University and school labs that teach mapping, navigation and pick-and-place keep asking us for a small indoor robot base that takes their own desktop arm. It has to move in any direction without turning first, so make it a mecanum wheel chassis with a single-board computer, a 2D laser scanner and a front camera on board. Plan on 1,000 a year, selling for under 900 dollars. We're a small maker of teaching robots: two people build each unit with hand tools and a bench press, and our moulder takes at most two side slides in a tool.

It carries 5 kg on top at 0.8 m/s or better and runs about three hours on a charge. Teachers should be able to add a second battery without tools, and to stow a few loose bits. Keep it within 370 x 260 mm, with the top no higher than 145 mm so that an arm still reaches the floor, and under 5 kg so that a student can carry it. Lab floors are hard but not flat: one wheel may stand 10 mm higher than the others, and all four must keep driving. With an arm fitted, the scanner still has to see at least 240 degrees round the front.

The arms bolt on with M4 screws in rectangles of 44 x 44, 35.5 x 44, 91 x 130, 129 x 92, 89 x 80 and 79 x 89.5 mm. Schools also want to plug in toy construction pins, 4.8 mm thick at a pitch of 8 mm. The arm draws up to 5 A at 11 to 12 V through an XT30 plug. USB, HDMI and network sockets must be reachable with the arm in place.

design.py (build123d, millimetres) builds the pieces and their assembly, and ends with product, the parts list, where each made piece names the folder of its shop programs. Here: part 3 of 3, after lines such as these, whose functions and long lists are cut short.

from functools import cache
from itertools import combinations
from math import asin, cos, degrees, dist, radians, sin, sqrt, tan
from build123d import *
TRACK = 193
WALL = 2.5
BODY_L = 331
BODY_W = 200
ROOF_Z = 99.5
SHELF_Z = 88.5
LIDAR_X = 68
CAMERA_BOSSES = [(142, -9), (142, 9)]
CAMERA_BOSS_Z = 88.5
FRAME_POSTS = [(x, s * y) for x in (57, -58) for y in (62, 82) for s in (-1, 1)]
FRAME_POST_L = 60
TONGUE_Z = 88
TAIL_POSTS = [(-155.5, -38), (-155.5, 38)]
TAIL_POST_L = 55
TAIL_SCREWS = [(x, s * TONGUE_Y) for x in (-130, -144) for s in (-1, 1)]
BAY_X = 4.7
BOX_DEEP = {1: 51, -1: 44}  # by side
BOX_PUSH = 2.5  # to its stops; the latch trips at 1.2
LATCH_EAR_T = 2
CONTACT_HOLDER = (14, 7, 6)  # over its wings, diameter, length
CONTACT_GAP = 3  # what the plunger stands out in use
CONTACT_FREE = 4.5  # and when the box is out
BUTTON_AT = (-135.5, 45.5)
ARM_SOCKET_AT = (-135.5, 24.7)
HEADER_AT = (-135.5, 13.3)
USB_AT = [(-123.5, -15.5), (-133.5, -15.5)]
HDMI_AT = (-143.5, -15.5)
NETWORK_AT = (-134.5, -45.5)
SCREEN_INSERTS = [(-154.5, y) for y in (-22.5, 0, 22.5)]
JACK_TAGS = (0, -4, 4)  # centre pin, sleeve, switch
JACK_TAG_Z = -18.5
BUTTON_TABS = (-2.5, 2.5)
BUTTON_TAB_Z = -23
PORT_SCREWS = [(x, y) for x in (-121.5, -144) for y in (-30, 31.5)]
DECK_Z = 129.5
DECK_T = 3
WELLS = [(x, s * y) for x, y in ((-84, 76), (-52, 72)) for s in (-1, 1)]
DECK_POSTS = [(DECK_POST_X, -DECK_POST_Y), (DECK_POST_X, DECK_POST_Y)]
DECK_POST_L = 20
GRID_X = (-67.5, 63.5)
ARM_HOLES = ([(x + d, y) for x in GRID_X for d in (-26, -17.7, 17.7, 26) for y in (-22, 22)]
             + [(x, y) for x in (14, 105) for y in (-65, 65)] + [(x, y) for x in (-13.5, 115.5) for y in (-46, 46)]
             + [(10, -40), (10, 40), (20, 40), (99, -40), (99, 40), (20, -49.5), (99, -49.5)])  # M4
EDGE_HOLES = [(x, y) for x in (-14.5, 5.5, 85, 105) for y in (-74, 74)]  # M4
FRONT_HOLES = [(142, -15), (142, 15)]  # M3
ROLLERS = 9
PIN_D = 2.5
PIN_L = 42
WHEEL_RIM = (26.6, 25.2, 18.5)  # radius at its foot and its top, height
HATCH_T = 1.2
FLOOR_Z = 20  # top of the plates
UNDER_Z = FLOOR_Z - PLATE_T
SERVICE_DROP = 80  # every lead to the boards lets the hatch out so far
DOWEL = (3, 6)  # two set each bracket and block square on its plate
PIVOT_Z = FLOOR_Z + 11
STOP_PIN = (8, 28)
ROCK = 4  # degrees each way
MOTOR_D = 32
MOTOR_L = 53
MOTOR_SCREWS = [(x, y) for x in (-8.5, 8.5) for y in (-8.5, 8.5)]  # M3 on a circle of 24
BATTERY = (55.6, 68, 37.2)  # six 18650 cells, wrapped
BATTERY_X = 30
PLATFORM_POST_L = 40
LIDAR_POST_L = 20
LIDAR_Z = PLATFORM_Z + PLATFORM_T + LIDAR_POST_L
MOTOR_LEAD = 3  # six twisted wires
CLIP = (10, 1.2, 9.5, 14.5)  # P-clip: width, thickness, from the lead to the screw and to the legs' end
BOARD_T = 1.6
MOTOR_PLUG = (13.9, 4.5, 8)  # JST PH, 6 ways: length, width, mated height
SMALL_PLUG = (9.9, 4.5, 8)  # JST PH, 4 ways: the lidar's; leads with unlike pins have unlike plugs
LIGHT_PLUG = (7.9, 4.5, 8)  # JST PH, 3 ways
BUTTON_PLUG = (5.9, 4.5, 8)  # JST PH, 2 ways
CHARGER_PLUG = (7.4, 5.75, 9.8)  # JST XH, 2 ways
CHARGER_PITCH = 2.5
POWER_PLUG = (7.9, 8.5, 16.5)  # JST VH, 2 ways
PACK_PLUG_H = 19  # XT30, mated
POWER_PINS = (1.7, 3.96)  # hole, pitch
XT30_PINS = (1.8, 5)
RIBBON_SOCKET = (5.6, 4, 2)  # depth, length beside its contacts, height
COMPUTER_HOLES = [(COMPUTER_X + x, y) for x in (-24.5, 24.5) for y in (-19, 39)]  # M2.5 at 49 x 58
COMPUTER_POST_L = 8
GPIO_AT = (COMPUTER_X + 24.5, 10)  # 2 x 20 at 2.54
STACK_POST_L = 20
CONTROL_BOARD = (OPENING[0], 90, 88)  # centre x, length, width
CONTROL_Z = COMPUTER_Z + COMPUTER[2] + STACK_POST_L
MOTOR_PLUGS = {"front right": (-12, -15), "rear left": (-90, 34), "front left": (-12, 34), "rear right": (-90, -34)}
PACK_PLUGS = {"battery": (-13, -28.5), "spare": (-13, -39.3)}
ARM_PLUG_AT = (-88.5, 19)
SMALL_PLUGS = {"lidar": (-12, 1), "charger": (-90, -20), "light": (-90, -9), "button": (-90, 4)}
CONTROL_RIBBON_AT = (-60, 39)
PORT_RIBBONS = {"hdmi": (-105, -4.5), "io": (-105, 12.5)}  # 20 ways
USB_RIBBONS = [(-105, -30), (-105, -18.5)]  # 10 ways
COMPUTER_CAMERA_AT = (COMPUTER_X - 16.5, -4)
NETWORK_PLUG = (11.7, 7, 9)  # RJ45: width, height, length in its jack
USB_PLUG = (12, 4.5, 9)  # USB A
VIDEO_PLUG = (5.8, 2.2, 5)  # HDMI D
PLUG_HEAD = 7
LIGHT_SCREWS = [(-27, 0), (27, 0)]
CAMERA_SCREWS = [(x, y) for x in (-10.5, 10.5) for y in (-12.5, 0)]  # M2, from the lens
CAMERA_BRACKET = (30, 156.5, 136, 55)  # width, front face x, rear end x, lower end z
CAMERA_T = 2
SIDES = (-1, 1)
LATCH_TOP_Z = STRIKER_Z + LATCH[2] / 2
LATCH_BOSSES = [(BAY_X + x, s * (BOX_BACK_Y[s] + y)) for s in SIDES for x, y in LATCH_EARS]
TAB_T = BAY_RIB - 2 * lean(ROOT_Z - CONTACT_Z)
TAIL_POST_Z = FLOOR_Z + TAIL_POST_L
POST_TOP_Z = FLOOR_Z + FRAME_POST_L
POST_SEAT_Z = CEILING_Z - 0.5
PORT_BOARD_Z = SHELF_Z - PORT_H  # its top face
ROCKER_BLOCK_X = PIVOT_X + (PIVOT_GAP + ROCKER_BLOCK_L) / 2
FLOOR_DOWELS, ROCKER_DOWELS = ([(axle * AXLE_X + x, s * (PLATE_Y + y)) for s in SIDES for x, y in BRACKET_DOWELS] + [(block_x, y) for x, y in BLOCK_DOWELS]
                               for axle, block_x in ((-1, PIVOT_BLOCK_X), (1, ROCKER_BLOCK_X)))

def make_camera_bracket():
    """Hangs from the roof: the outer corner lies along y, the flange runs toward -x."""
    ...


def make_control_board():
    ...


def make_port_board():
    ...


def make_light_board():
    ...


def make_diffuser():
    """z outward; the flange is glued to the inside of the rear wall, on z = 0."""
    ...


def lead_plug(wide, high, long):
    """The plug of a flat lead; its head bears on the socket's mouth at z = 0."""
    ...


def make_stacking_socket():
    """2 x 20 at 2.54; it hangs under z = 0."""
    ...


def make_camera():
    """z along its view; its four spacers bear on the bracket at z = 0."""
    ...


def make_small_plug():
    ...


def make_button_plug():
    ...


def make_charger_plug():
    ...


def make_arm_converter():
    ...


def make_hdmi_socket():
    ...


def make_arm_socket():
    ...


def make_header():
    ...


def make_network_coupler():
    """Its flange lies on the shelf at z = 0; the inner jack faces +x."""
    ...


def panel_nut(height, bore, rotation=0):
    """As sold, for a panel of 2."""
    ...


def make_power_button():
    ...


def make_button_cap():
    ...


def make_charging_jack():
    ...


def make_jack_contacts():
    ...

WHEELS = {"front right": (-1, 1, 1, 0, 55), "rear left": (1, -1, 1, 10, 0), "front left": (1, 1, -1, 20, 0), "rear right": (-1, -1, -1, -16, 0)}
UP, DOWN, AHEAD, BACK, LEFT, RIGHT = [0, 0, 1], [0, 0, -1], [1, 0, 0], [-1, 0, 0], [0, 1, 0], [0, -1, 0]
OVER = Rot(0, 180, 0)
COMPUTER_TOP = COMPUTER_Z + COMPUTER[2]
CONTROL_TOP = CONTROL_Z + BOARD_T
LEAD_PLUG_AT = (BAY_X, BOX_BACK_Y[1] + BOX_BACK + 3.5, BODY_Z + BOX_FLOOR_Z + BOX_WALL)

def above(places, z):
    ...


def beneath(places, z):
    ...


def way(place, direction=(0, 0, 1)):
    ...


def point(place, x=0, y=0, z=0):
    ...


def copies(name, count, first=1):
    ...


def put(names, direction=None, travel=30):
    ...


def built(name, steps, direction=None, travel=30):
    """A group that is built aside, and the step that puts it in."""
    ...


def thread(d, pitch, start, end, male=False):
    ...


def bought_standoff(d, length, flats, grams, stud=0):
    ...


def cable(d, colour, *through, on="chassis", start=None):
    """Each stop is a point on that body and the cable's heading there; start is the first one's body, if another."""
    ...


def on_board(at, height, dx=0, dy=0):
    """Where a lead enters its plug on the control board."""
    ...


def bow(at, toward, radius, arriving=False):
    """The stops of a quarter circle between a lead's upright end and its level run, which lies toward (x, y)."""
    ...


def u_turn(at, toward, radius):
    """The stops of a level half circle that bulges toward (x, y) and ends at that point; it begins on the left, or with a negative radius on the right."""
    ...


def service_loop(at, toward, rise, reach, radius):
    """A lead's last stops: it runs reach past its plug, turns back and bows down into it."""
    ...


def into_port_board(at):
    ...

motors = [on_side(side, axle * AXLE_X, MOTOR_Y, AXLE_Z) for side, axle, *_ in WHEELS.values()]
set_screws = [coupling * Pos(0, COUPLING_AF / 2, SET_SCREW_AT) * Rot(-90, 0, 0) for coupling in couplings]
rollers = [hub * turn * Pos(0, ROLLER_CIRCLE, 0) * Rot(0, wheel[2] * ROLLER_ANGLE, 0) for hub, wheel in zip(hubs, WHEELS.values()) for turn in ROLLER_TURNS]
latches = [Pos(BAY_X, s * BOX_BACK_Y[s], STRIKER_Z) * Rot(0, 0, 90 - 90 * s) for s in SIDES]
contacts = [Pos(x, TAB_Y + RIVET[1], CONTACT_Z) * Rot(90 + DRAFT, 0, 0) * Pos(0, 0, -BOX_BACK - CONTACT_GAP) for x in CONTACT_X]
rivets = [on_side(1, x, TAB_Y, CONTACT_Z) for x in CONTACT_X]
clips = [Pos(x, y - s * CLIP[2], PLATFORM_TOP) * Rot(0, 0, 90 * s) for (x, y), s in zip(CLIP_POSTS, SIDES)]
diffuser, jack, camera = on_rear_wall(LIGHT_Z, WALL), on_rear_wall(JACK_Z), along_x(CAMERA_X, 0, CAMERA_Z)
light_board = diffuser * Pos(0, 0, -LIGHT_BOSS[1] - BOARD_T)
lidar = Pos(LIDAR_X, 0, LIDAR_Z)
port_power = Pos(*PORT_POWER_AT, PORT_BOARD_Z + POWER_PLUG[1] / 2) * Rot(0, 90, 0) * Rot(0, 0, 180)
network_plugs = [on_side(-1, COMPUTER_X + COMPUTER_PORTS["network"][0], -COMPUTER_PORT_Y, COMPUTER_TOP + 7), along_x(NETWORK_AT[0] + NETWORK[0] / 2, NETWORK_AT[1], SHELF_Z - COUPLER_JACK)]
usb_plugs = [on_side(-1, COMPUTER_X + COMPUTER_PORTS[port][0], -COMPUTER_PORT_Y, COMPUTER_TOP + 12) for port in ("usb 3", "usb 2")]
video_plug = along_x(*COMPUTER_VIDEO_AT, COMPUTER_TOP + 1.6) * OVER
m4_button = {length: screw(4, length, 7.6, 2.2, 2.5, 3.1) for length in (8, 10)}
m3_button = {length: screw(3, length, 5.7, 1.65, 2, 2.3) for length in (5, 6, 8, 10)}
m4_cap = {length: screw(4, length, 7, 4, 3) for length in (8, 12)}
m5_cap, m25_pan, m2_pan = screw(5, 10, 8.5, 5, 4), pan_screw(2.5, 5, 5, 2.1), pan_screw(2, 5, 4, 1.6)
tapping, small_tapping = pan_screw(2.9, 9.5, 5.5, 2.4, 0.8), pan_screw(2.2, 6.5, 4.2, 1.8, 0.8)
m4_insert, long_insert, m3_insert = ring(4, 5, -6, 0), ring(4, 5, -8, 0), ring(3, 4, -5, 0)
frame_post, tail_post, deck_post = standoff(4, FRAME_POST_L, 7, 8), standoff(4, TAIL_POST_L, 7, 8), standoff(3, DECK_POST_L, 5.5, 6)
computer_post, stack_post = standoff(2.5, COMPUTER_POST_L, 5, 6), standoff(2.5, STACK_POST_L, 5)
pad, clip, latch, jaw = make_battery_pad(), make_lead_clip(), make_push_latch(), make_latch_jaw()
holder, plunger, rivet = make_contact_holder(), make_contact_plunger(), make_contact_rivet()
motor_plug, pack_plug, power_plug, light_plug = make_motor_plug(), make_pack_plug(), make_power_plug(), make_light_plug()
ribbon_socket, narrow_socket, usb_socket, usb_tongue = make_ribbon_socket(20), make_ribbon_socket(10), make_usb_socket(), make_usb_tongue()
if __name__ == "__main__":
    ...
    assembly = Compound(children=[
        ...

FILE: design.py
        *[place * lead_plug(*NETWORK_PLUG) for place in network_plugs],  # Network plug
        *[place * lead_plug(*USB_PLUG) for place in usb_plugs],  # USB plug
        video_plug * lead_plug(*VIDEO_PLUG),  # Video plug-1
        *[place * stack_post for place in above(COMPUTER_HOLES, COMPUTER_TOP)],  # Stack post
        Pos(0, 0, CONTROL_Z) * make_control_board(),  # Control board-1
        Pos(*GPIO_AT, CONTROL_Z) * make_stacking_socket(),  # Stacking socket-1
        *[place * m25_pan for place in beneath(COMPUTER_HOLES, UNDER_Z - HATCH_T) + above(COMPUTER_HOLES, CONTROL_TOP)],  # Board screw
        *[place * motor_plug for place in above(MOTOR_PLUGS.values(), CONTROL_TOP)],  # Motor plug

        *[place * Rot(0, 0, 180) * pack_plug for place in above(PACK_PLUGS.values(), CONTROL_TOP)],  # Pack plug
        *[place * power_plug for place in (Pos(*ARM_PLUG_AT, CONTROL_TOP), port_power)],  # Power plug
        Pos(*SMALL_PLUGS["lidar"], CONTROL_TOP) * make_small_plug(),  # Small plug-1
        *[place * light_plug for place in (Pos(*SMALL_PLUGS["light"], CONTROL_TOP), light_board * OVER * Rot(0, 0, 90))],  # Light plug
        Pos(*SMALL_PLUGS["button"], CONTROL_TOP) * make_button_plug(),  # Button plug-1
        Pos(*SMALL_PLUGS["charger"], CONTROL_TOP) * make_charger_plug(),  # Charger plug-1
        Pos(CONTROL_BOARD[0], 0, CONTROL_TOP) * make_arm_converter(),  # Arm converter-1
        *[place * ribbon_socket for place in [Pos(*CONTROL_RIBBON_AT, CONTROL_TOP) * Rot(0, 0, 90)] + above(PORT_RIBBONS.values(), PORT_BOARD_Z)],  # Ribbon socket
        *[place * narrow_socket for place in above(USB_RIBBONS, PORT_BOARD_Z)],  # Narrow ribbon socket
        Pos(0, 0, PORT_BOARD_Z - BOARD_T) * make_port_board(),  # Port board-1
        *[place * tapping for place in beneath(PORT_SCREWS, PORT_BOARD_Z - BOARD_T)],  # Port screw
        *[place * usb_socket for place in above(USB_AT, PORT_BOARD_Z)],  # USB socket
        *[place * usb_tongue for place in above(USB_AT, PORT_BOARD_Z)],  # USB tongue
        Pos(*HDMI_AT, PORT_BOARD_Z) * make_hdmi_socket(),  # HDMI socket-1
        Pos(*ARM_SOCKET_AT, PORT_BOARD_Z) * make_arm_socket(),  # Arm socket-1
        Pos(*HEADER_AT, PORT_BOARD_Z) * make_header(),  # Header-1
        Pos(*NETWORK_AT, SHELF_Z) * make_network_coupler(),  # Network coupler-1
        Pos(*BUTTON_AT, SHELF_Z) * make_power_button(),  # Power button-1
        Pos(*BUTTON_AT, SHELF_Z) * make_button_cap(),  # Button cap-1
        Pos(*BUTTON_AT, SHELF_Z + 2 - WALL) * panel_nut(3, 12.08),  # Button nut-1
        jack * make_charging_jack(),  # Charging jack-1
        jack * make_jack_contacts(),  # Jack contacts-1
        jack * Pos(0, 0, 2 - WALL) * panel_nut(4.3, 12.04, 30),  # Jack nut-1
        diffuser * make_diffuser(),  # Diffuser-1
        light_board * make_light_board(),  # Light board-1
        *[light_board * place * small_tapping for place in beneath(LIGHT_SCREWS, 0)],  # Light screw
        *[place * tapping for place in above(TAIL_SCREWS, TONGUE_Z + WALL)],  # Tail screw
        Pos(CAMERA_BRACKET[1], 0, CAMERA_BOSS_Z) * make_camera_bracket(),  # Camera bracket-1
        camera * make_camera(),  # Camera-1
        *[camera * place * m2_pan for place in beneath(CAMERA_SCREWS, -3)],  # Camera screw
        *[place * tapping for place in beneath(CAMERA_BOSSES, CAMERA_BOSS_Z - CAMERA_T)],  # Roof screw
        *[place * latch for place in latches],  # Push latch
        *[place * turn * jaw for place in latches for turn in (Location(), OVER)],  # Latch jaw
        *[place * tapping for place in beneath(LATCH_BOSSES, LATCH_TOP_Z - LATCH_EAR_T)],  # Latch screw
        *[place * holder for place in contacts],  # Contact holder
        *[place * plunger for place in contacts],  # Contact plunger
        *[place * rivet for place in rivets],  # Contact rivet
        Pos(*LEAD_PLUG_AT) * pack_plug,  # Spare lead plug-1
        *[place * frame_post for place in beneath(FRAME_POSTS, POST_TOP_Z)],  # Frame post
        *[place * tail_post for place in beneath(TAIL_POSTS, TAIL_POST_Z)],  # Tail post
        *[place * long_insert for place in above(FRAME_POSTS, POST_TOP_Z + 8) + above(TAIL_POSTS, TAIL_POST_Z + 8)],  # Post insert
        *[place * m4_button[8] for place in beneath(FRAME_POSTS + TAIL_POSTS, UNDER_Z)],  # Frame screw
        *[place * m4_insert for place in above(ARM_HOLES, DECK_Z - DECK_T) + above(EDGE_HOLES, DECK_Z - 1) + above(WELLS, ROOF_Z)],  # M4 insert
        *[place * m3_insert for place in above(FRONT_HOLES, DECK_Z - DECK_T) + above(DECK_POSTS, ROOF_Z + DECK_POST_L + 5) + above(SCREEN_INSERTS, SHELF_Z - 0.5)],  # M3 insert
        *[place * deck_post for place in beneath(DECK_POSTS, ROOF_Z + DECK_POST_L)],  # Deck post
        *[place * m3_button[8] for place in beneath(DECK_POSTS, POST_SEAT_Z)],  # Post screw
        *[place * m4_cap[8] for place in above(WELLS, ROOF_Z + WALL)],  # Deck screw
    ])

    GREY, PALE = "#62656a plastic", "#b3b4b4 plastic"
    GEARMOTOR = "brushless DC gear motor, planetary 16:1, 32 mm, 12 V 14 W, 255 rpm, 0.29 N m, with driver, Hall encoder and plug"
    LIDAR = "triangulation lidar 360 degrees, 0.12 to 8 m, 5 V 1.2 W, with its belt motor and plug"
    BUTTON = "panel push button 12 mm, latching, flush, 2 A"
    JACK = "DC barrel socket, panel 5.5 x 2.5, M12, 24 V 5 A"
    COMPUTER_NAME = "single-board computer 85 x 56, 2 GB, 5 V 6 W, with heat sink and memory card"
    LATCH_NAME = "miniature push-push latch with screw ears, holds 40 N, trips at 1.2 mm, travel 3 mm"
    CONTACT = "spring-loaded contact pin in a winged holder, stroke 4.5 mm, 1.5 N, 15 A"
    XT30 = {"material": "PA6", "finish": "#f2b01e plastic"}
    RIBBON = {"material": "PA6", "finish": "#d9cfb4 plastic"}
    arm_inserts, edge_inserts = copies("M4 insert", len(ARM_HOLES)), copies("M4 insert", len(EDGE_HOLES), len(ARM_HOLES) + 1)
    well_inserts = copies("M4 insert", len(WELLS), len(ARM_HOLES + EDGE_HOLES) + 1)
    control_plugs = copies("Motor plug", 4) + copies("Pack plug", 2) + ["Small plug-1", "Light plug-1", "Button plug-1", "Charger plug-1", "Power plug-1", "Ribbon socket-1", "Arm converter-1"]
    port_sockets = ["HDMI socket-1", "Arm socket-1", "Header-1", *copies("Ribbon socket", 2, 2), *copies("Narrow ribbon socket", 2)]
    floor_dowels, rocker_dowels = copies("Locating dowel", len(FLOOR_DOWELS)), copies("Locating dowel", len(ROCKER_DOWELS), len(FLOOR_DOWELS) + 1)
    bodies = {"chassis": ["Floor plate-1"], "lidar head": ["Lidar head-1"], "button": ["Button cap-1"],
              "battery box": ["Battery box-1", *copies("Contact holder", 2), "Spare lead plug-1"], "notched box": ["Notched box-1"],
              "rocker": ["Rocker plate-1", "Rocker block-1", *copies("Block screw", 4), *copies("Bracket screw", 8), *copies("Pivot bush", 2), *rocker_dowels]}
    # The rocker keeps all four wheels on the floor, so the body stands on a triangle: the full payload stays within 55 of the centre line, or the stop pin catches the body
    # An uneven floor swings the rocker; on a flat one it swings only when the robot is lifted
    joints = [{"name": "rocker", "type": "hinge", "on": "chassis", "moves": "rocker", "at": [ROCKER_BLOCK_X, 0, PIVOT_Z], "axis": AHEAD, "range": [-ROCK, ROCK], "holds_by": "load", "lifted": True},
              {"name": "lidar", "type": "hinge", "on": "chassis", "moves": "lidar head", "at": [LIDAR_X, 0, LIDAR_Z + 3], "axis": UP},
              {"name": "button", "type": "slide", "on": "chassis", "moves": "button", "at": [*BUTTON_AT, SHELF_Z], "axis": DOWN, "range": [0, 1.5]}]
    stops = [{"joint": "rocker", "at": s * ROCK, "between": ["Rocker block-1", "Stop pin-1"]} for s in SIDES]
    bends, followers = [], []
    for n, (name, s) in enumerate(zip(("notched box", "battery box"), SIDES), 1):
        box, jaws = bodies[name][0], copies("Latch jaw", 2, 2 * n - 1)
        joints.append({"name": name, "type": "slide", "on": "chassis", "moves": name, "at": [BAY_X, s * BODY_W / 2, FLOOR_Z], "axis": [0, s, 0], "range": [-BOX_PUSH, BOX_DEEP[s] + 10],
                       "comes_out": True, "holds_by": [jaws[0], box]})
        stops.append({"joint": name, "at": -BOX_PUSH, "between": [box, "Body shell-1"]})
        bends += [[piece, box] for piece in jaws]
    for n, place in enumerate(contacts, 1):
        bodies[name := f"contact {n}"] = [f"Contact plunger-{n}"]
        joints.append({"name": name, "type": "slide", "on": "battery box", "moves": name, "at": point(place), "axis": way(place), "range": [-CONTACT_GAP, CONTACT_FREE - CONTACT_GAP]})
        followers.append({"joint": name, "between": [f"Contact plunger-{n}", f"Contact rivet-{n}"], "toward": 1})
    drives = [{"joint": "lidar", "by": ["Lidar base-1", "Lidar head-1"], "rated": 0.005, "peak": 0.01, "speed": 2160}]
    joins, drive_steps, wheel_steps, treads = [], {}, [], []
    for n, (name, (side, axle, hand, *_)) in enumerate(WHEELS.items(), 1):
        out, inward, wheel, carrier = [0, side, 0], [0, -side, 0], f"{name} wheel", "rocker" if axle > 0 else "chassis"
        outer, inner = (f"{half} half {'right' if hand > 0 else 'left'}-{2 - n % 2}" for half in ("Outer", "Inner"))
        cores, tyres, pins = (copies(f"Roller {part}", ROLLERS, ROLLERS * (n - 1) + 1) for part in ("core", "tyre", "pin"))
        places, rim_screws, motor_screws = rollers[ROLLERS * (n - 1):ROLLERS * n], copies("Rim screw", 3, 3 * n - 2), copies("Motor screw", 4, 4 * n - 3)
        nuts = copies("Clinch nut", 4, 4 * n - 3)
        bodies[carrier] += [f"Gearbox-{n}", f"Motor-{n}", f"Motor bracket-{n}", *nuts, *motor_screws]
        joins += [[nut, f"Motor bracket-{n}", "press"] for nut in nuts]
        bodies[wheel] = [outer, inner, *pins, *rim_screws, *(f"{part}-{n}" for part in ("Wheel centre", "Wheel screw", "Coupling", "Set screw", "Output shaft"))]
        joints.append({"name": wheel, "type": "hinge", "on": carrier, "moves": wheel, "at": point(motors[n - 1]), "axis": LEFT})
        drives.append({"joint": wheel, "by": [f"Gearbox-{n}", f"Output shaft-{n}"], "rated": 0.29, "peak": 0.36, "speed": 1530})
        for k, place in enumerate(places):
            bodies[roller := f"{name} roller {k + 1}"] = [cores[k], tyres[k]]
            joints.append({"name": roller, "type": "hinge", "on": wheel, "moves": roller, "at": point(place), "axis": way(place)})
            joins.append([tyres[k], cores[k], "overmould"])
        treads.append([wheel, *tyres])
        drive_steps[name] = built(f"{name} drive", [put([f"Gearbox-{n}", f"Motor-{n}", f"Output shaft-{n}"]),
                                                    *built(f"{name} bracket", [put(f"Motor bracket-{n}"), put(nuts, UP, 50)], out, 60), put(motor_screws, out), put(f"Coupling-{n}", out), put(f"Set screw-{n}", way(set_screws[n - 1]))], UP, 60)
        # Each tyre is moulded round its core, not pushed on
        roller_steps = [step for k, place in enumerate(places)
                        for step in built(f"{name} roller {k + 1}", [put(cores[k]), put(tyres[k], way(place), 45), put(pins[k], way(place), 45)], way(place), 45)]
        wheel_steps += built(wheel, [put(inner), *roller_steps, put(outer, out), put(rim_screws, inward)], out, 50)
        wheel_steps += [put(f"Wheel centre-{n}", out), put(f"Wheel screw-{n}", out)]
    # The knurled inserts are melted in, not pressed cold
    joins += [[insert, "Deck-1", "press"] for insert in arm_inserts + edge_inserts + copies("M3 insert", 4)]
    joins += [[insert, "Body shell-1", "press"] for insert in well_inserts + copies("Post insert", 8)]
    joins += [[insert, "Tail shell-1", "press"] for insert in copies("M3 insert", 3, 5) + copies("Post insert", 2, 9)]
    joins += [[piece, "Body shell-1", "stake"] for piece in copies("Contact rivet", 2)]
    joins += [[piece, "Battery box-1", "glue"] for piece in copies("Contact holder", 2)]
    joins += [[piece, "Rocker block-1", "press"] for piece in copies("Pivot bush", 2)] + [["Pivot pin-1", "Pivot block-1", "press"]]
    joins += [[piece, "Floor plate-1", "press"] for piece in floor_dowels] + [[piece, "Rocker plate-1", "press"] for piece in rocker_dowels]
    joins += [[piece, "Control board-1", "solder"] for piece in control_plugs + ["Stacking socket-1"]]
    joins += [[piece, "Port board-1", "solder"] for piece in port_sockets + copies("USB socket", 2) + ["Power plug-2"]]
    # The sockets' springs hold the USB and video plugs, and a latch each network plug
    joins += [[plug, "Computer sockets-1", "press"] for plug in ["Network plug-1", "Video plug-1", *copies("USB plug", 2)]] + [["Network plug-2", "Network coupler-1", "press"]]
    joins += [[f"USB tongue-{n}", f"USB socket-{n}", "crimp"] for n in (1, 2)]  # as sold
    joins += [["Light plug-2", "Light board-1", "solder"], ["Stop pin-1", "Pivot block-1", "press"], ["Diffuser-1", "Tail shell-1", "glue"], ["Network coupler-1", "Tail shell-1", "snap"],
              ["Battery pad-1", "Floor plate-1", "glue"], ["Battery-1", "Battery pad-1", "glue"], ["Battery pad-2", "Battery-1", "glue"],  # the pads are self-adhesive
              ["Spare lead plug-1", "Battery box-1", "rests"]]

    outward, inward = way(jack), way(jack, (0, 0, -1))
    tail_steps = [
        put("Tail shell-1"), put(copies("M3 insert", 3, 5), UP), put(copies("Post insert", 2, 9), DOWN, 70),
        put(["Power button-1", "Button cap-1"], UP), put("Button nut-1", DOWN), put("Network coupler-1", UP), put("Network plug-2", AHEAD),
        put(["Charging jack-1", "Jack contacts-1"], outward), put("Jack nut-1", inward, 20),
        *built("light", [put("Diffuser-1"), *built("light board", [put("Light board-1"), put("Light plug-2", inward)], inward), put(copies("Light screw", 2), inward)], inward, 60),
        *built("ports", [put("Port board-1"), put(port_sockets, UP), put(["USB socket-1", "USB tongue-1"], UP), put(["USB socket-2", "USB tongue-2"], UP), put("Power plug-2", UP)])[:1],
        {"put": ["@ports"], "path": [[0, 0, -15], [60, 0, 0]]}, put(copies("Port screw", 4), DOWN, 12)]
    body_steps = [
        put("Body shell-1"), put(well_inserts, UP), put(copies("Post insert", 8), DOWN, 70), put(copies("Contact rivet", 2), LEFT, 60),
        *(put([f"Push latch-{n}", *copies("Latch jaw", 2, 2 * n - 1)], DOWN, 70) for n in (1, 2)), put(copies("Latch screw", 4), DOWN, 70),
        *built("camera", [put("Camera bracket-1"), put("Camera-1", BACK), put(copies("Camera screw", 4), BACK)])[:1],
        {"put": ["@camera"], "path": [[-4, 0, 0], [0, 0, -80]]}, put(copies("Roof screw", 2), DOWN, 80),
        *built("tail", tail_steps, BACK, 60), put(copies("Tail screw", 4), UP), put(copies("Frame post", 8) + copies("Tail post", 2), DOWN, 70)]
    # The boards are plugged up outside the floor's opening, on the leads' service loops: first the computer, then the control board on top of it
    board_steps = [
        put("Floor hatch-1"), put(copies("Computer post", 4), UP), put(copies("Board screw", 4), DOWN), put(["Computer-1", "Computer sockets-1"], UP), put(copies("Stack post", 4), UP),
        put(["Network plug-1", *copies("USB plug", 2)], RIGHT, 12), put("Video plug-1", BACK, 8),
        *built("control board", [put("Control board-1"), put(control_plugs, UP), put("Stacking socket-1", DOWN)], UP), put(copies("Board screw", 4, 5), UP)]
    order = [
        put("Floor plate-1"), put(floor_dowels, UP), *drive_steps["rear left"], *drive_steps["rear right"], put(copies("Bracket screw", 8, 9), DOWN),
        *built("pivot", [put("Pivot block-1"), put("Stop pin-1", AHEAD), put("Pivot pin-1", AHEAD)], UP, 40),
        put(copies("Block screw", 4, 5), DOWN),
        *built("rocker", [put("Rocker plate-1"), put(rocker_dowels, UP), *built("rocker block", [put("Rocker block-1"), put("Pivot bush-1", BACK), put("Pivot bush-2", AHEAD)], UP),
                          put(copies("Block screw", 4), DOWN), *drive_steps["front left"], *drive_steps["front right"], put(copies("Bracket screw", 8), DOWN)], AHEAD, 60),
        put("Pivot washer-1", AHEAD), put("Pivot screw-1", AHEAD),
        put(copies("Platform post", 4), UP, 50), put(copies("Platform screw", 4), DOWN), put("Battery pad-1", UP, 50), put("Battery-1", UP, 50), put("Battery pad-2", UP),
        *built("platform", [put("Lidar platform-1"), put(copies("Lidar post", 4), UP), put(copies("Sunk screw", 4), DOWN)], UP),
        put(copies("Platform screw", 2, 5), UP), put(copies("Lead clip", 2), UP), put(copies("Clip washer", 2), UP), put(copies("Clip screw", 2), UP),
        put(["Lidar base-1", "Lidar belt-1", "Lidar head-1"], UP), put(copies("Lidar screw", 4), UP, 40),
        *built("body", body_steps, UP, 110), put(copies("Frame screw", 10), DOWN), *built("boards", board_steps, DOWN, SERVICE_DROP), put(copies("Hatch screw", 4), DOWN),
        *built("deck", [put("Deck-1"), put(arm_inserts + copies("M3 insert", 4), DOWN), put(edge_inserts, UP), put(copies("Deck post", 2), DOWN)], UP, 50),
        put(copies("Deck screw", 4), UP, 40), put(copies("Post screw", 2), DOWN, 100), *wheel_steps,
        *built("battery box", [put("Battery box-1"), *(put([f"Contact holder-{n}", f"Contact plunger-{n}"], LEFT, 12) for n in (1, 2)), put("Spare lead plug-1", UP, 60)], LEFT, 70),
        put("Notched box-1", RIGHT, 60)]

    # Every lead to the boards has a service loop, stowed above them, so that it is plugged and unplugged with the hatch out
    POLES = (("red", -1), ("black", 1))  # colour and side of the two wires in a plug
    cables = []
    for motor, (name, (side, axle, *_)) in zip(motors, WHEELS.items()):
        start, end = point(motor, 0, MOTOR_D / 2 + 4, 3.5 - MOTOR_L), on_board(MOTOR_PLUGS[name], MOTOR_PLUG[2])
        if axle > 0:  # a slack bow for the rocker, then through a clip on the platform
            x, y, z = point(clips[side > 0], z=MOTOR_LEAD / 2 + CLIP[1])
            loop = [((-8, 17, 67), (-1, -0.35, 0)), *service_loop(end, (-1, 0), 12, 24, 11)] if side > 0 else [((-8, -8, 70.5), (-1, 0.45, 0.1)), *service_loop(end, (-1, -0.4), 15.5, 24, -10.5)]
            cables.append(cable(MOTOR_LEAD, "black", *bow(start, (-1, side * 0.8), 12), ((84, side * 37, 70), (-1, 0, -0.1)), ((x + 7, y, z), BACK), ((x - 7, y, z), BACK), *loop, start="rocker"))
        else:
            cables.append(cable(MOTOR_LEAD, "black", *bow(start, (1, -side * 0.5), 10.5), ((-88, side * 12, 69), AHEAD), *service_loop(end, (1, 0), 12.5, 27, -side * 11)))
    for (colour, s), contact, rivet_place in zip(POLES, contacts[::-1], rivets[::-1]):
        x, pin_x, dy = point(contact)[0], s * XT30_PINS[1] / 2, s * POWER_PINS[1] / 2
        cables += [
            cable(2.6, colour, ((BATTERY_X - BATTERY[0] / 2 + 0.8, dy - 27, 54), (-0.6, 0, 0.8)), ((1.5 * s - 2.2, dy - 26.5, 66), (0, 0.15, 1)), ((-5 + 2 * s, -15, 78 + pin_x), (-0.7, 0.8, 0.4)),
                  *service_loop(on_board(PACK_PLUGS["battery"], PACK_PLUG_H, pin_x), (-1, 0), 12.5 + pin_x, 16 + pin_x, -9)),
            cable(2.6, colour, (point(rivet_place, z=-TAB_T - 2.5), RIGHT), *([((x - 6, 24, 70), (-1, -0.6, 0)), ((-6, 19, 77), (-1, -0.2, 0.6))] if s < 0 else [((x - 3, 26, 76), (-0.5, -1, 0.8))]),
                  ((-32, 10 + dy, 86 + pin_x), (-1, -1, 0)), *u_turn((-34, PACK_PLUGS["spare"][1], 81 + pin_x), (-1, 0), -18)[2:], *bow(on_board(PACK_PLUGS["spare"], PACK_PLUG_H, pin_x), (-1, 0), 14 + pin_x, True)),
            cable(2.6, colour, (point(contact, 0, -CONTACT_HOLDER[1] / 2, -4), DOWN), ((BAY_X - s * 12, LEAD_PLUG_AT[1], 54), (s, 0, -0.7)),
                  ((LEAD_PLUG_AT[0] - pin_x, LEAD_PLUG_AT[1], LEAD_PLUG_AT[2] + PACK_PLUG_H), DOWN), on="battery box"),
            cable(2, colour, *bow(on_board(ARM_PLUG_AT, POWER_PLUG[2], 0, dy), (1, 0), 12 + 1.5 * s), *u_turn((-54, 33 + dy, 76.5 + 1.5 * s), (1, 0), -7), (point(port_power, 0, -dy, POWER_PLUG[2]), BACK)),
            cable(1.6, colour, (point(jack, 0, JACK_TAGS[s > 0], JACK_TAG_Z), AHEAD), ((-122, s - 6, 34), (1, -0.2, 0.3)), ((-101, s - 17, 55), (0.2, -0.4, 1)), ((-92, s - 28, 63 + s), (1, -0.4, 0.1)),
                  *service_loop(on_board(SMALL_PLUGS["charger"], CHARGER_PLUG[2], 0, s * CHARGER_PITCH / 2), (1, 0), 6 + s, 12, -5.5)),
            cable(1.2, "blue", ((BUTTON_AT[0] + BUTTON_TABS[s > 0], BUTTON_AT[1], SHELF_Z + BUTTON_TAB_Z), DOWN), ((-122, 42 + s, 59 + s / 2), (1, -0.4, 0)), ((-104 + s, 27, 60), (0.3, -1, 0)),
                  ((-92, 12 + s, 63 + s), AHEAD), *service_loop(on_board(SMALL_PLUGS["button"], BUTTON_PLUG[2], 0, s), (1, 0), 7 + s, 26, 4.3))]
    for colour, dy in (("red", -3), ("black", -1), ("yellow", 1), ("green", 3)):
        cables.append(cable(1.2, colour, (point(lidar, -23, dy, -4), DOWN), ((36, dy, 71), BACK), ((0, dy + 7, 72.6), (-1, 0.2, 0.2)),
                            *service_loop(on_board(SMALL_PLUGS["lidar"], SMALL_PLUG[2], 0, dy), (-1, 0), 21 + 0.7 * dy, 30, -4.5)))
        if dy < 3:
            cables.append(cable(1.2, colour, (point(light_board, -dy - 1, 0, -LIGHT_PLUG[2]), AHEAD), ((-122, dy, 56), (1, 0, 0.3)), ((-98, dy, 64 + 0.7 * dy), AHEAD),
                                *service_loop(on_board(SMALL_PLUGS["light"], LIGHT_PLUG[2], 0, dy + 1), (1, 0), 8 + 0.7 * dy, 22, 4.3)))
    for plug, socket, turn_x in zip(usb_plugs, USB_RIBBONS[::-1], (-48, -50)):
        start, end = point(plug, 0, USB_PLUG[1] / 2 + 0.4, 4), into_port_board(socket)
        cables.append(cable(0.3, "black", (start, UP), ((*start[:2], 68), UP), *u_turn((turn_x, *end[0][1:]), (1, 0), (start[1] - socket[1]) / 2), end))
    cables += [
        cable(1.5, "black", (point(network_plugs[0], 0, NETWORK_PLUG[1] / 2 + 0.4, 5), UP), ((-39, -48, 60), (-0.2, -0.1, 1)), ((-52, -54, 84), BACK), ((-64, -54, 64), (-0.2, 0, -1)), ((-78, -54, 44), BACK),
              ((-96, -49, 66), (-0.7, 0.1, 1)), (point(network_plugs[1], z=PLUG_HEAD), BACK)),
        cable(0.3, "black", (point(video_plug, z=PLUG_HEAD), BACK), ((-98, 12, 38), (0, -0.4, 1)), ((-98, 7, 58), (0, -0.2, 1)), ((-90, 0, 84), (1, -0.4, 0.2)), ((-66, -4.5, 85), AHEAD), ((-61, -4.5, 80), DOWN),
              ((-66, -4.5, 75.5), BACK), into_port_board(PORT_RIBBONS["hdmi"])),
        cable(0.3, "white", ((CONTROL_RIBBON_AT[0], CONTROL_RIBBON_AT[1] + RIBBON_SOCKET[0] / 2, CONTROL_TOP + RIBBON_SOCKET[2] / 2), LEFT), ((-60, 48, 58), UP), ((-58, 46, 76), (0.3, -0.3, 1)),
              *u_turn((-50, PORT_RIBBONS["io"][1], 83), (1, 0), 14), into_port_board(PORT_RIBBONS["io"])),
        cable(0.3, "white", (point(camera, 0, 4, -4.5), DOWN), ((138, 0, 65), BACK), ((104, -20, 59), (-1, -1, -0.3)), ((70, -47, 54), BACK), ((22, -47, 54), BACK), ((16, -47, 48), DOWN), ((22, -47, 42), AHEAD),
              ((56, -47, 42), AHEAD), ((62, -47, 36), DOWN), ((56, -47, 30), BACK), ((14, -47, 32), (-1, 0, 0.1)), ((-20, -32, 43), (-1, 0.1, 0)),
              ((-42, -26, 43.5), (-1, 0.6, 0)), ((-64, -10, 42), (-0.6, 1, -0.3)), ((*COMPUTER_CAMERA_AT, COMPUTER_TOP + 5.5), DOWN))]

    product = {
        "name": "Mecanum wheel mobile base",
        "yearly": 1000,
        "pieces": {
            "Body shell": {"folder": "body_shell", "material": "ABS", "finish": GREY},
            "Tail shell": {"folder": "tail_shell", "material": "ABS", "finish": GREY},
            "Deck": {"folder": "deck", "material": "ABS", "finish": GREY},
            "Battery box": {"folder": "battery_box", "material": "ABS", "finish": GREY},
            "Notched box": {"folder": "notched_box", "material": "ABS", "finish": GREY},
            "Diffuser": {"folder": "diffuser", "material": "PC", "finish": "white plastic"},
            "Outer half right": {"folder": "outer_half_right", "material": "ABS", "finish": PALE},
            "Inner half right": {"folder": "inner_half_right", "material": "ABS", "finish": PALE},
            "Outer half left": {"folder": "outer_half_left", "material": "ABS", "finish": PALE},
            "Inner half left": {"folder": "inner_half_left", "material": "ABS", "finish": PALE},
            "Wheel centre": {"folder": "wheel_centre", "material": "ABS", "finish": "#9a9ea2 plastic"},
            "Roller core": {"folder": "roller_core", "material": "PA6", "finish": "white plastic"},
            "Roller tyre": {"folder": "roller_tyre", "material": "TPE", "finish": "black rubber"},
            "Coupling": {"folder": "coupling", "material": "brass C360", "finish": "brass"},
            "Floor plate": {"folder": "floor_plate", "material": "steel DC01", "finish": "black paint"},
            "Rocker plate": {"folder": "rocker_plate", "material": "steel DC01", "finish": "black paint"},
            "Floor hatch": {"folder": "floor_hatch", "material": "steel DC01", "finish": "black paint"},
            "Motor bracket": {"folder": "motor_bracket", "material": "steel DC01", "finish": "black paint"},
            "Camera bracket": {"folder": "camera_bracket", "material": "steel DC01", "finish": "black paint"},
            "Pivot block": {"folder": "pivot_block", "material": "aluminium 6061-T6", "finish": "aluminium"},
            "Rocker block": {"folder": "rocker_block", "material": "aluminium 6061-T6", "finish": "aluminium"},
            "Pivot pin": {"folder": "pivot_pin", "material": "steel C45", "finish": "blackened steel"},
            "Lidar platform": {"folder": "lidar_platform", "material": "acetal (POM)", "finish": "white plastic"},
            "Battery pad": {"folder": "battery_pad", "material": "foam", "finish": "black foam"},
            "Control board": {"folder": "control_board", "material": "FR4", "finish": "green plastic"},
            "Port board": {"folder": "port_board", "material": "FR4", "finish": "green plastic"},
            "Light board": {"folder": "light_board", "material": "FR4", "finish": "green plastic"},
            "Gearbox": {"bought": GEARMOTOR, "material": "steel", "finish": "steel", "grams": 110, "threads": [thread(3, 0.5, (x, y, 0), (x, y, -6)) for x, y in MOTOR_SCREWS]},
            "Motor": {"bought": GEARMOTOR, "material": "steel", "finish": "blackened steel", "grams": 84},
            "Output shaft": {"bought": GEARMOTOR, "material": "steel C45", "finish": "steel", "grams": 6},
            "Battery": {"bought": "lithium-ion battery pack 11.1 V 7000 mAh, 3S2P 18650, with protection board 15 A and thermistor", "finish": "#173f7c plastic", "grams": 289},
            "Lidar base": {"bought": LIDAR, "material": "ABS", "finish": "black plastic", "grams": 85},
            "Lidar belt": {"bought": LIDAR, "material": "rubber", "finish": "black rubber", "grams": 1},
            "Lidar head": {"bought": LIDAR, "material": "PC", "finish": "#101a3c plastic", "grams": 50},
            "Computer": {"bought": COMPUTER_NAME, "material": "FR4", "finish": "green plastic", "grams": 20},
            "Computer sockets": {"bought": COMPUTER_NAME, "material": "steel", "finish": "nickel", "grams": 32},
            "Camera": {"bought": "camera module 5 MP, 65 degrees, 3.3 V 0.5 W, 25 x 24, with spacers", "material": "FR4", "finish": "black plastic", "grams": 4},
            "Power button": {"bought": BUTTON, "material": "stainless steel 304", "finish": "stainless steel", "grams": 5, "threads": [thread(12, 0.75, (0, 0, 0), (0, 0, -12), True)]},
            "Button cap": {"bought": BUTTON, "material": "stainless steel 304", "finish": "stainless steel", "grams": 0.8},
            "Button nut": {"bought": BUTTON, "material": "brass", "finish": "nickel", "grams": 1.1, "threads": [thread(12, 0.75, (0, 0, -2), (0, 0, -5))]},
            "Charging jack": {"bought": JACK, "material": "PA6-GF30", "finish": "black plastic", "grams": 2, "threads": [thread(12, 1, (0, 0, 0), (0, 0, -14), True)]},
            "Jack contacts": {"bought": JACK, "material": "brass", "finish": "nickel", "grams": 0.55},
            "Jack nut": {"bought": JACK, "material": "brass", "finish": "nickel", "grams": 2.1, "threads": [thread(12, 1, (0, 0, -2), (0, 0, -6.3))]},
            "Network coupler": {"bought": "RJ45 snap-in panel coupler, right angle", "material": "PC", "finish": "black plastic", "grams": 6},
            "USB socket": {"bought": "USB A board socket, upright", "material": "steel", "finish": "nickel", "grams": 1.6},
            "USB tongue": {"bought": "USB A board socket, upright", "material": "PBT-GF30", "finish": "#1565d8 plastic", "grams": 0.4},
            "HDMI socket": {"bought": "HDMI A board socket, upright", "material": "steel", "finish": "nickel", "grams": 2.5},
            "Arm socket": {"bought": "XT30 board connector, upright, 15 A", **XT30, "grams": 1.5},
            "Header": {"bought": "pin header, female 2x7, 2.54 mm pitch, raised to 14 mm", "material": "PBT-GF30", "finish": "black plastic", "grams": 1.2},
            "Stacking socket": {"bought": "pin header, female 2x20, 2.54 mm pitch, raised to 17.5 mm", "material": "PBT-GF30", "finish": "black plastic", "grams": 5},
            "Motor plug": {"bought": "JST PH 6-way keyed header and plug, 2 A", "material": "PA6", "finish": "white plastic", "grams": 0.7},
            "Small plug": {"bought": "JST PH 4-way keyed header and plug, 2 A", "material": "PA6", "finish": "white plastic", "grams": 0.5},
            "Light plug": {"bought": "JST PH 3-way keyed header and plug, 2 A", "material": "PA6", "finish": "white plastic", "grams": 0.4},
            "Button plug": {"bought": "JST PH 2-way keyed header and plug, 2 A", "material": "PA6", "finish": "white plastic", "grams": 0.3},
            "Charger plug": {"bought": "JST XH 2-way keyed header and plug, 3 A", "material": "PA6", "finish": "white plastic", "grams": 0.5},
            "Network plug": {"bought": "RJ45 plug of a flat patch lead, short, angled", "material": "PC", "finish": "black plastic", "grams": 1.5},
            "USB plug": {"bought": "USB A plug of a flat lead, angled", "material": "PBT-GF30", "finish": "black plastic", "grams": 2},
            "Video plug": {"bought": "HDMI D plug of a flat lead", "material": "PBT-GF30", "finish": "black plastic", "grams": 0.8},
            "Power plug": {"bought": "JST VH 2-way keyed header and plug, 10 A", "material": "PA6", "finish": "white plastic", "grams": 1.5},
            "Arm converter": {"bought": "buck-boost converter module, surface-mounted, 9 to 18 V in, 11.5 V 6 A out, 34 x 37 x 10", "material": "FR4", "finish": "black plastic", "grams": 20},
            "Pack plug": {"bought": "XT30 keyed board connector and plug, 15 A", **XT30, "grams": 2.2},
            "Spare lead plug": {"bought": "XT30 keyed lead connector with its cap, 15 A", **XT30, "grams": 1.8},
            "Ribbon socket": {"bought": "flat cable connector, 20 ways, 0.5 mm pitch", **RIBBON, "grams": 0.3},
            "Narrow ribbon socket": {"bought": "flat cable connector, 10 ways, 0.5 mm pitch", **RIBBON, "grams": 0.2},
            "Push latch": {"bought": LATCH_NAME, "material": "acetal (POM)", "finish": "black plastic", "grams": 1.8},
            "Latch jaw": {"bought": LATCH_NAME, "material": "acetal (POM)", "finish": "black plastic", "grams": 0.1, "flexible": True},
            "Contact holder": {"bought": CONTACT, "material": "PC", "finish": "white plastic", "grams": 0.5},
            "Contact plunger": {"bought": CONTACT, "material": "brass", "finish": "gold", "grams": 0.2},
            "Contact rivet": {"bought": "gilt contact rivet 6 x 1.2, shank 2.5, with solder tail, 16 A", "material": "brass C260", "finish": "gold", "grams": 0.45, "set": True},
            "Lead clip": {"bought": "nylon P-clip 3 mm, 10 wide, M4, black", "material": "PA6", "finish": "black plastic", "grams": 0.5, "flexible": True},
            "Frame post": bought_standoff(4, FRAME_POST_L, 7, 21.6, 8),
            "Tail post": bought_standoff(4, TAIL_POST_L, 7, 19.8, 8),
            "Deck post": bought_standoff(3, DECK_POST_L, 5.5, 4.45, 6),
            "Platform post": bought_standoff(3, PLATFORM_POST_L, 5.5, 8.16),
            "Lidar post": bought_standoff(3, LIDAR_POST_L, 5.5, 3.7),
            "Computer post": bought_standoff(2.5, COMPUTER_POST_L, 5, 1.5, 6),

            "Stack post": bought_standoff(2.5, STACK_POST_L, 5, 3.1),
            "Pivot bush": {"bought": "flanged composite bush 12 x 14 x 9, flange 20", "material": "mild steel strip with sintered bronze and PTFE lining", "finish": "tin-plated steel", "grams": 3.96},
            "Roller pin": {"bought": f"precision shaft {PIN_D} h6 x {PIN_L}, hardened and ground", "material": "hardened steel, 60 HRC", "finish": "ground steel", "grams": 1.6},
            "Stop pin": {"bought": f"ISO2338 {STOP_PIN[0]}x{STOP_PIN[1]}"},
            "Locating dowel": {"bought": f"ISO2338 {DOWEL[0]}x{DOWEL[1]}"},
            "Clinch nut": {"bought": "CLINCH M4"},
            "Pivot washer": {"bought": "large or penny washer M5, 20 x 1.2, zinc steel", "material": "steel", "finish": "zinc steel", "grams": 2.75},
            "Clip washer": {"bought": "ISO7089 M3"},
            # Pivot, set, bracket, frame, block and motor screws go in with medium thread locker, which no join names
            # The wheel screws have a dry nylon patch instead, since liquid locker cracks ABS
            "Pivot screw": {"bought": "ISO4762 M5x10"},
            "Wheel screw": {"bought": "ISO4762 M4x12", "finish": "blackened steel"},
            "Deck screw": {"bought": "ISO4762 M4x8", "finish": "blackened steel"},
            "Set screw": {"bought": "ISO4026 M3x4"},
            "Bracket screw": {"bought": "ISO7380 M4x8", "finish": "blackened steel"},
            "Frame screw": {"bought": "ISO7380 M4x8", "finish": "blackened steel"},
            "Block screw": {"bought": "ISO7380 M4x10", "finish": "blackened steel"},
            "Hatch screw": {"bought": "ISO7380 M3x5", "finish": "blackened steel"},
            "Motor screw": {"bought": "ISO7380 M3x6", "finish": "blackened steel"},
            "Platform screw": {"bought": "ISO7380 M3x8", "finish": "blackened steel"},
            "Clip screw": {"bought": "ISO7380 M3x10", "finish": "blackened steel"},
            "Lidar screw": {"bought": "ISO7380 M3x8", "finish": "blackened steel"},
            "Post screw": {"bought": "ISO7380 M3x8", "finish": "blackened steel"},
            "Sunk screw": {"bought": "ISO10642 M3x8"},
            "Board screw": {"bought": "ISO7045 M2.5x5"},
            "Camera screw": {"bought": "ISO7045 M2x5"},
            "Rim screw": {"bought": "TAPPING 2.9x9.5"},
            "Port screw": {"bought": "TAPPING 2.9x9.5"},
            "Tail screw": {"bought": "TAPPING 2.9x9.5"},
            "Roof screw": {"bought": "TAPPING 2.9x9.5"},
            "Latch screw": {"bought": "TAPPING 2.9x9.5"},
            "Light screw": {"bought": "TAPPING 2.2x6.5"},
            "Post insert": {"bought": "INSERT M4x8"},
            "M4 insert": {"bought": "INSERT M4x6"},
            "M3 insert": {"bought": "INSERT M3x5"},
        },
        "bodies": bodies,
        "joins": joins,
        "joints": joints,
        "stops": stops,
        "bends": bends,
        "followers": followers,
        "drives": drives,
        "rolls": {"along": AHEAD, "wheels": treads},  # mixing the four wheel speeds also drives it sideways and turns it on the spot
        "tools": [{"on": "Deck-1", "at": [GRID_X[1], 0, DECK_Z], "payload_kg": 5}],
        "carries": [{"on": ["Deck-1"], "newtons": 49}],
        # Supply rails
        #   pack 11.1 V, 15 A: main and spare pack, each through a 15 A blade fuse in a holder and a MOSFET that blocks reverse current, 16 AWG wires on XT30 plugs; the charger (12.6 V, 2 A) feeds both through a 3 A fuse and an ideal diode each (4 A, 20 mV), to 4.19 V a cell
        #   switched 11.1 V, 15 A: behind the main MOSFET, which the power button turns on (two blue wires); the button cuts every drive; at most 4 x 1.5 A for the motors, 6.4 A for the arm's converter and 1 A for the 5 V side
        #   drive 11.1 V, 15 A: behind a second MOSFET, which the controller opens at low voltage; it feeds each motor through a self-resetting 2 A fuse, and the arm through a converter to 11.5 V, a 7.5 A blade fuse behind it and two 18 AWG wires to the port board's XT30
        #   braking: from 13.3 V a chopper on the drive rail burns what the motors return in 4.5 ohms (39 W, 5.2 J a loaded stop); a 14 V suppressor takes the spikes
        #   5 V, 5 A: step-down converter, for computer (stacking socket), lidar and light; 3.3 V, 0.3 A: regulator, for controller and gyro
        # Drives and sensors
        #   each gear motor: its own driver, 1.2 A rated, limited to 1.5 A; six twisted wires (supply, ground, speed, direction, Hall A and B) to the controller's timers; it brakes electrically
        #   lidar: four wires (5 V, ground, data, motor) to the computer's second serial port; light: three wires (5 V, ground, data) from the controller; camera: flat lead to the computer
        #   shelf: flat leads for USB, HDMI and network from the computer, and for the 12 input and output lines from the control board
        "cables": cables,
        "order": order,
        "show": [{"move": {"button": 1.5}, "seconds": 0.4}, {"light": True, "move": {"lidar": 360}, "seconds": 0.6},
                 {"move": {"roll": 400, "lidar": 1800}, "seconds": 2}, {"move": {"roll": -150, "lidar": 3600}, "seconds": 2}, {"move": {"roll": 0, "lidar": 4320}, "seconds": 1}],
        "spec": {"size": [BODY_L, TRACK + 2 * WHEEL_RIM[2], DECK_Z], "grams": 4180, "volts": 11.1, "watts": 24, "run_hours": 3},
    }
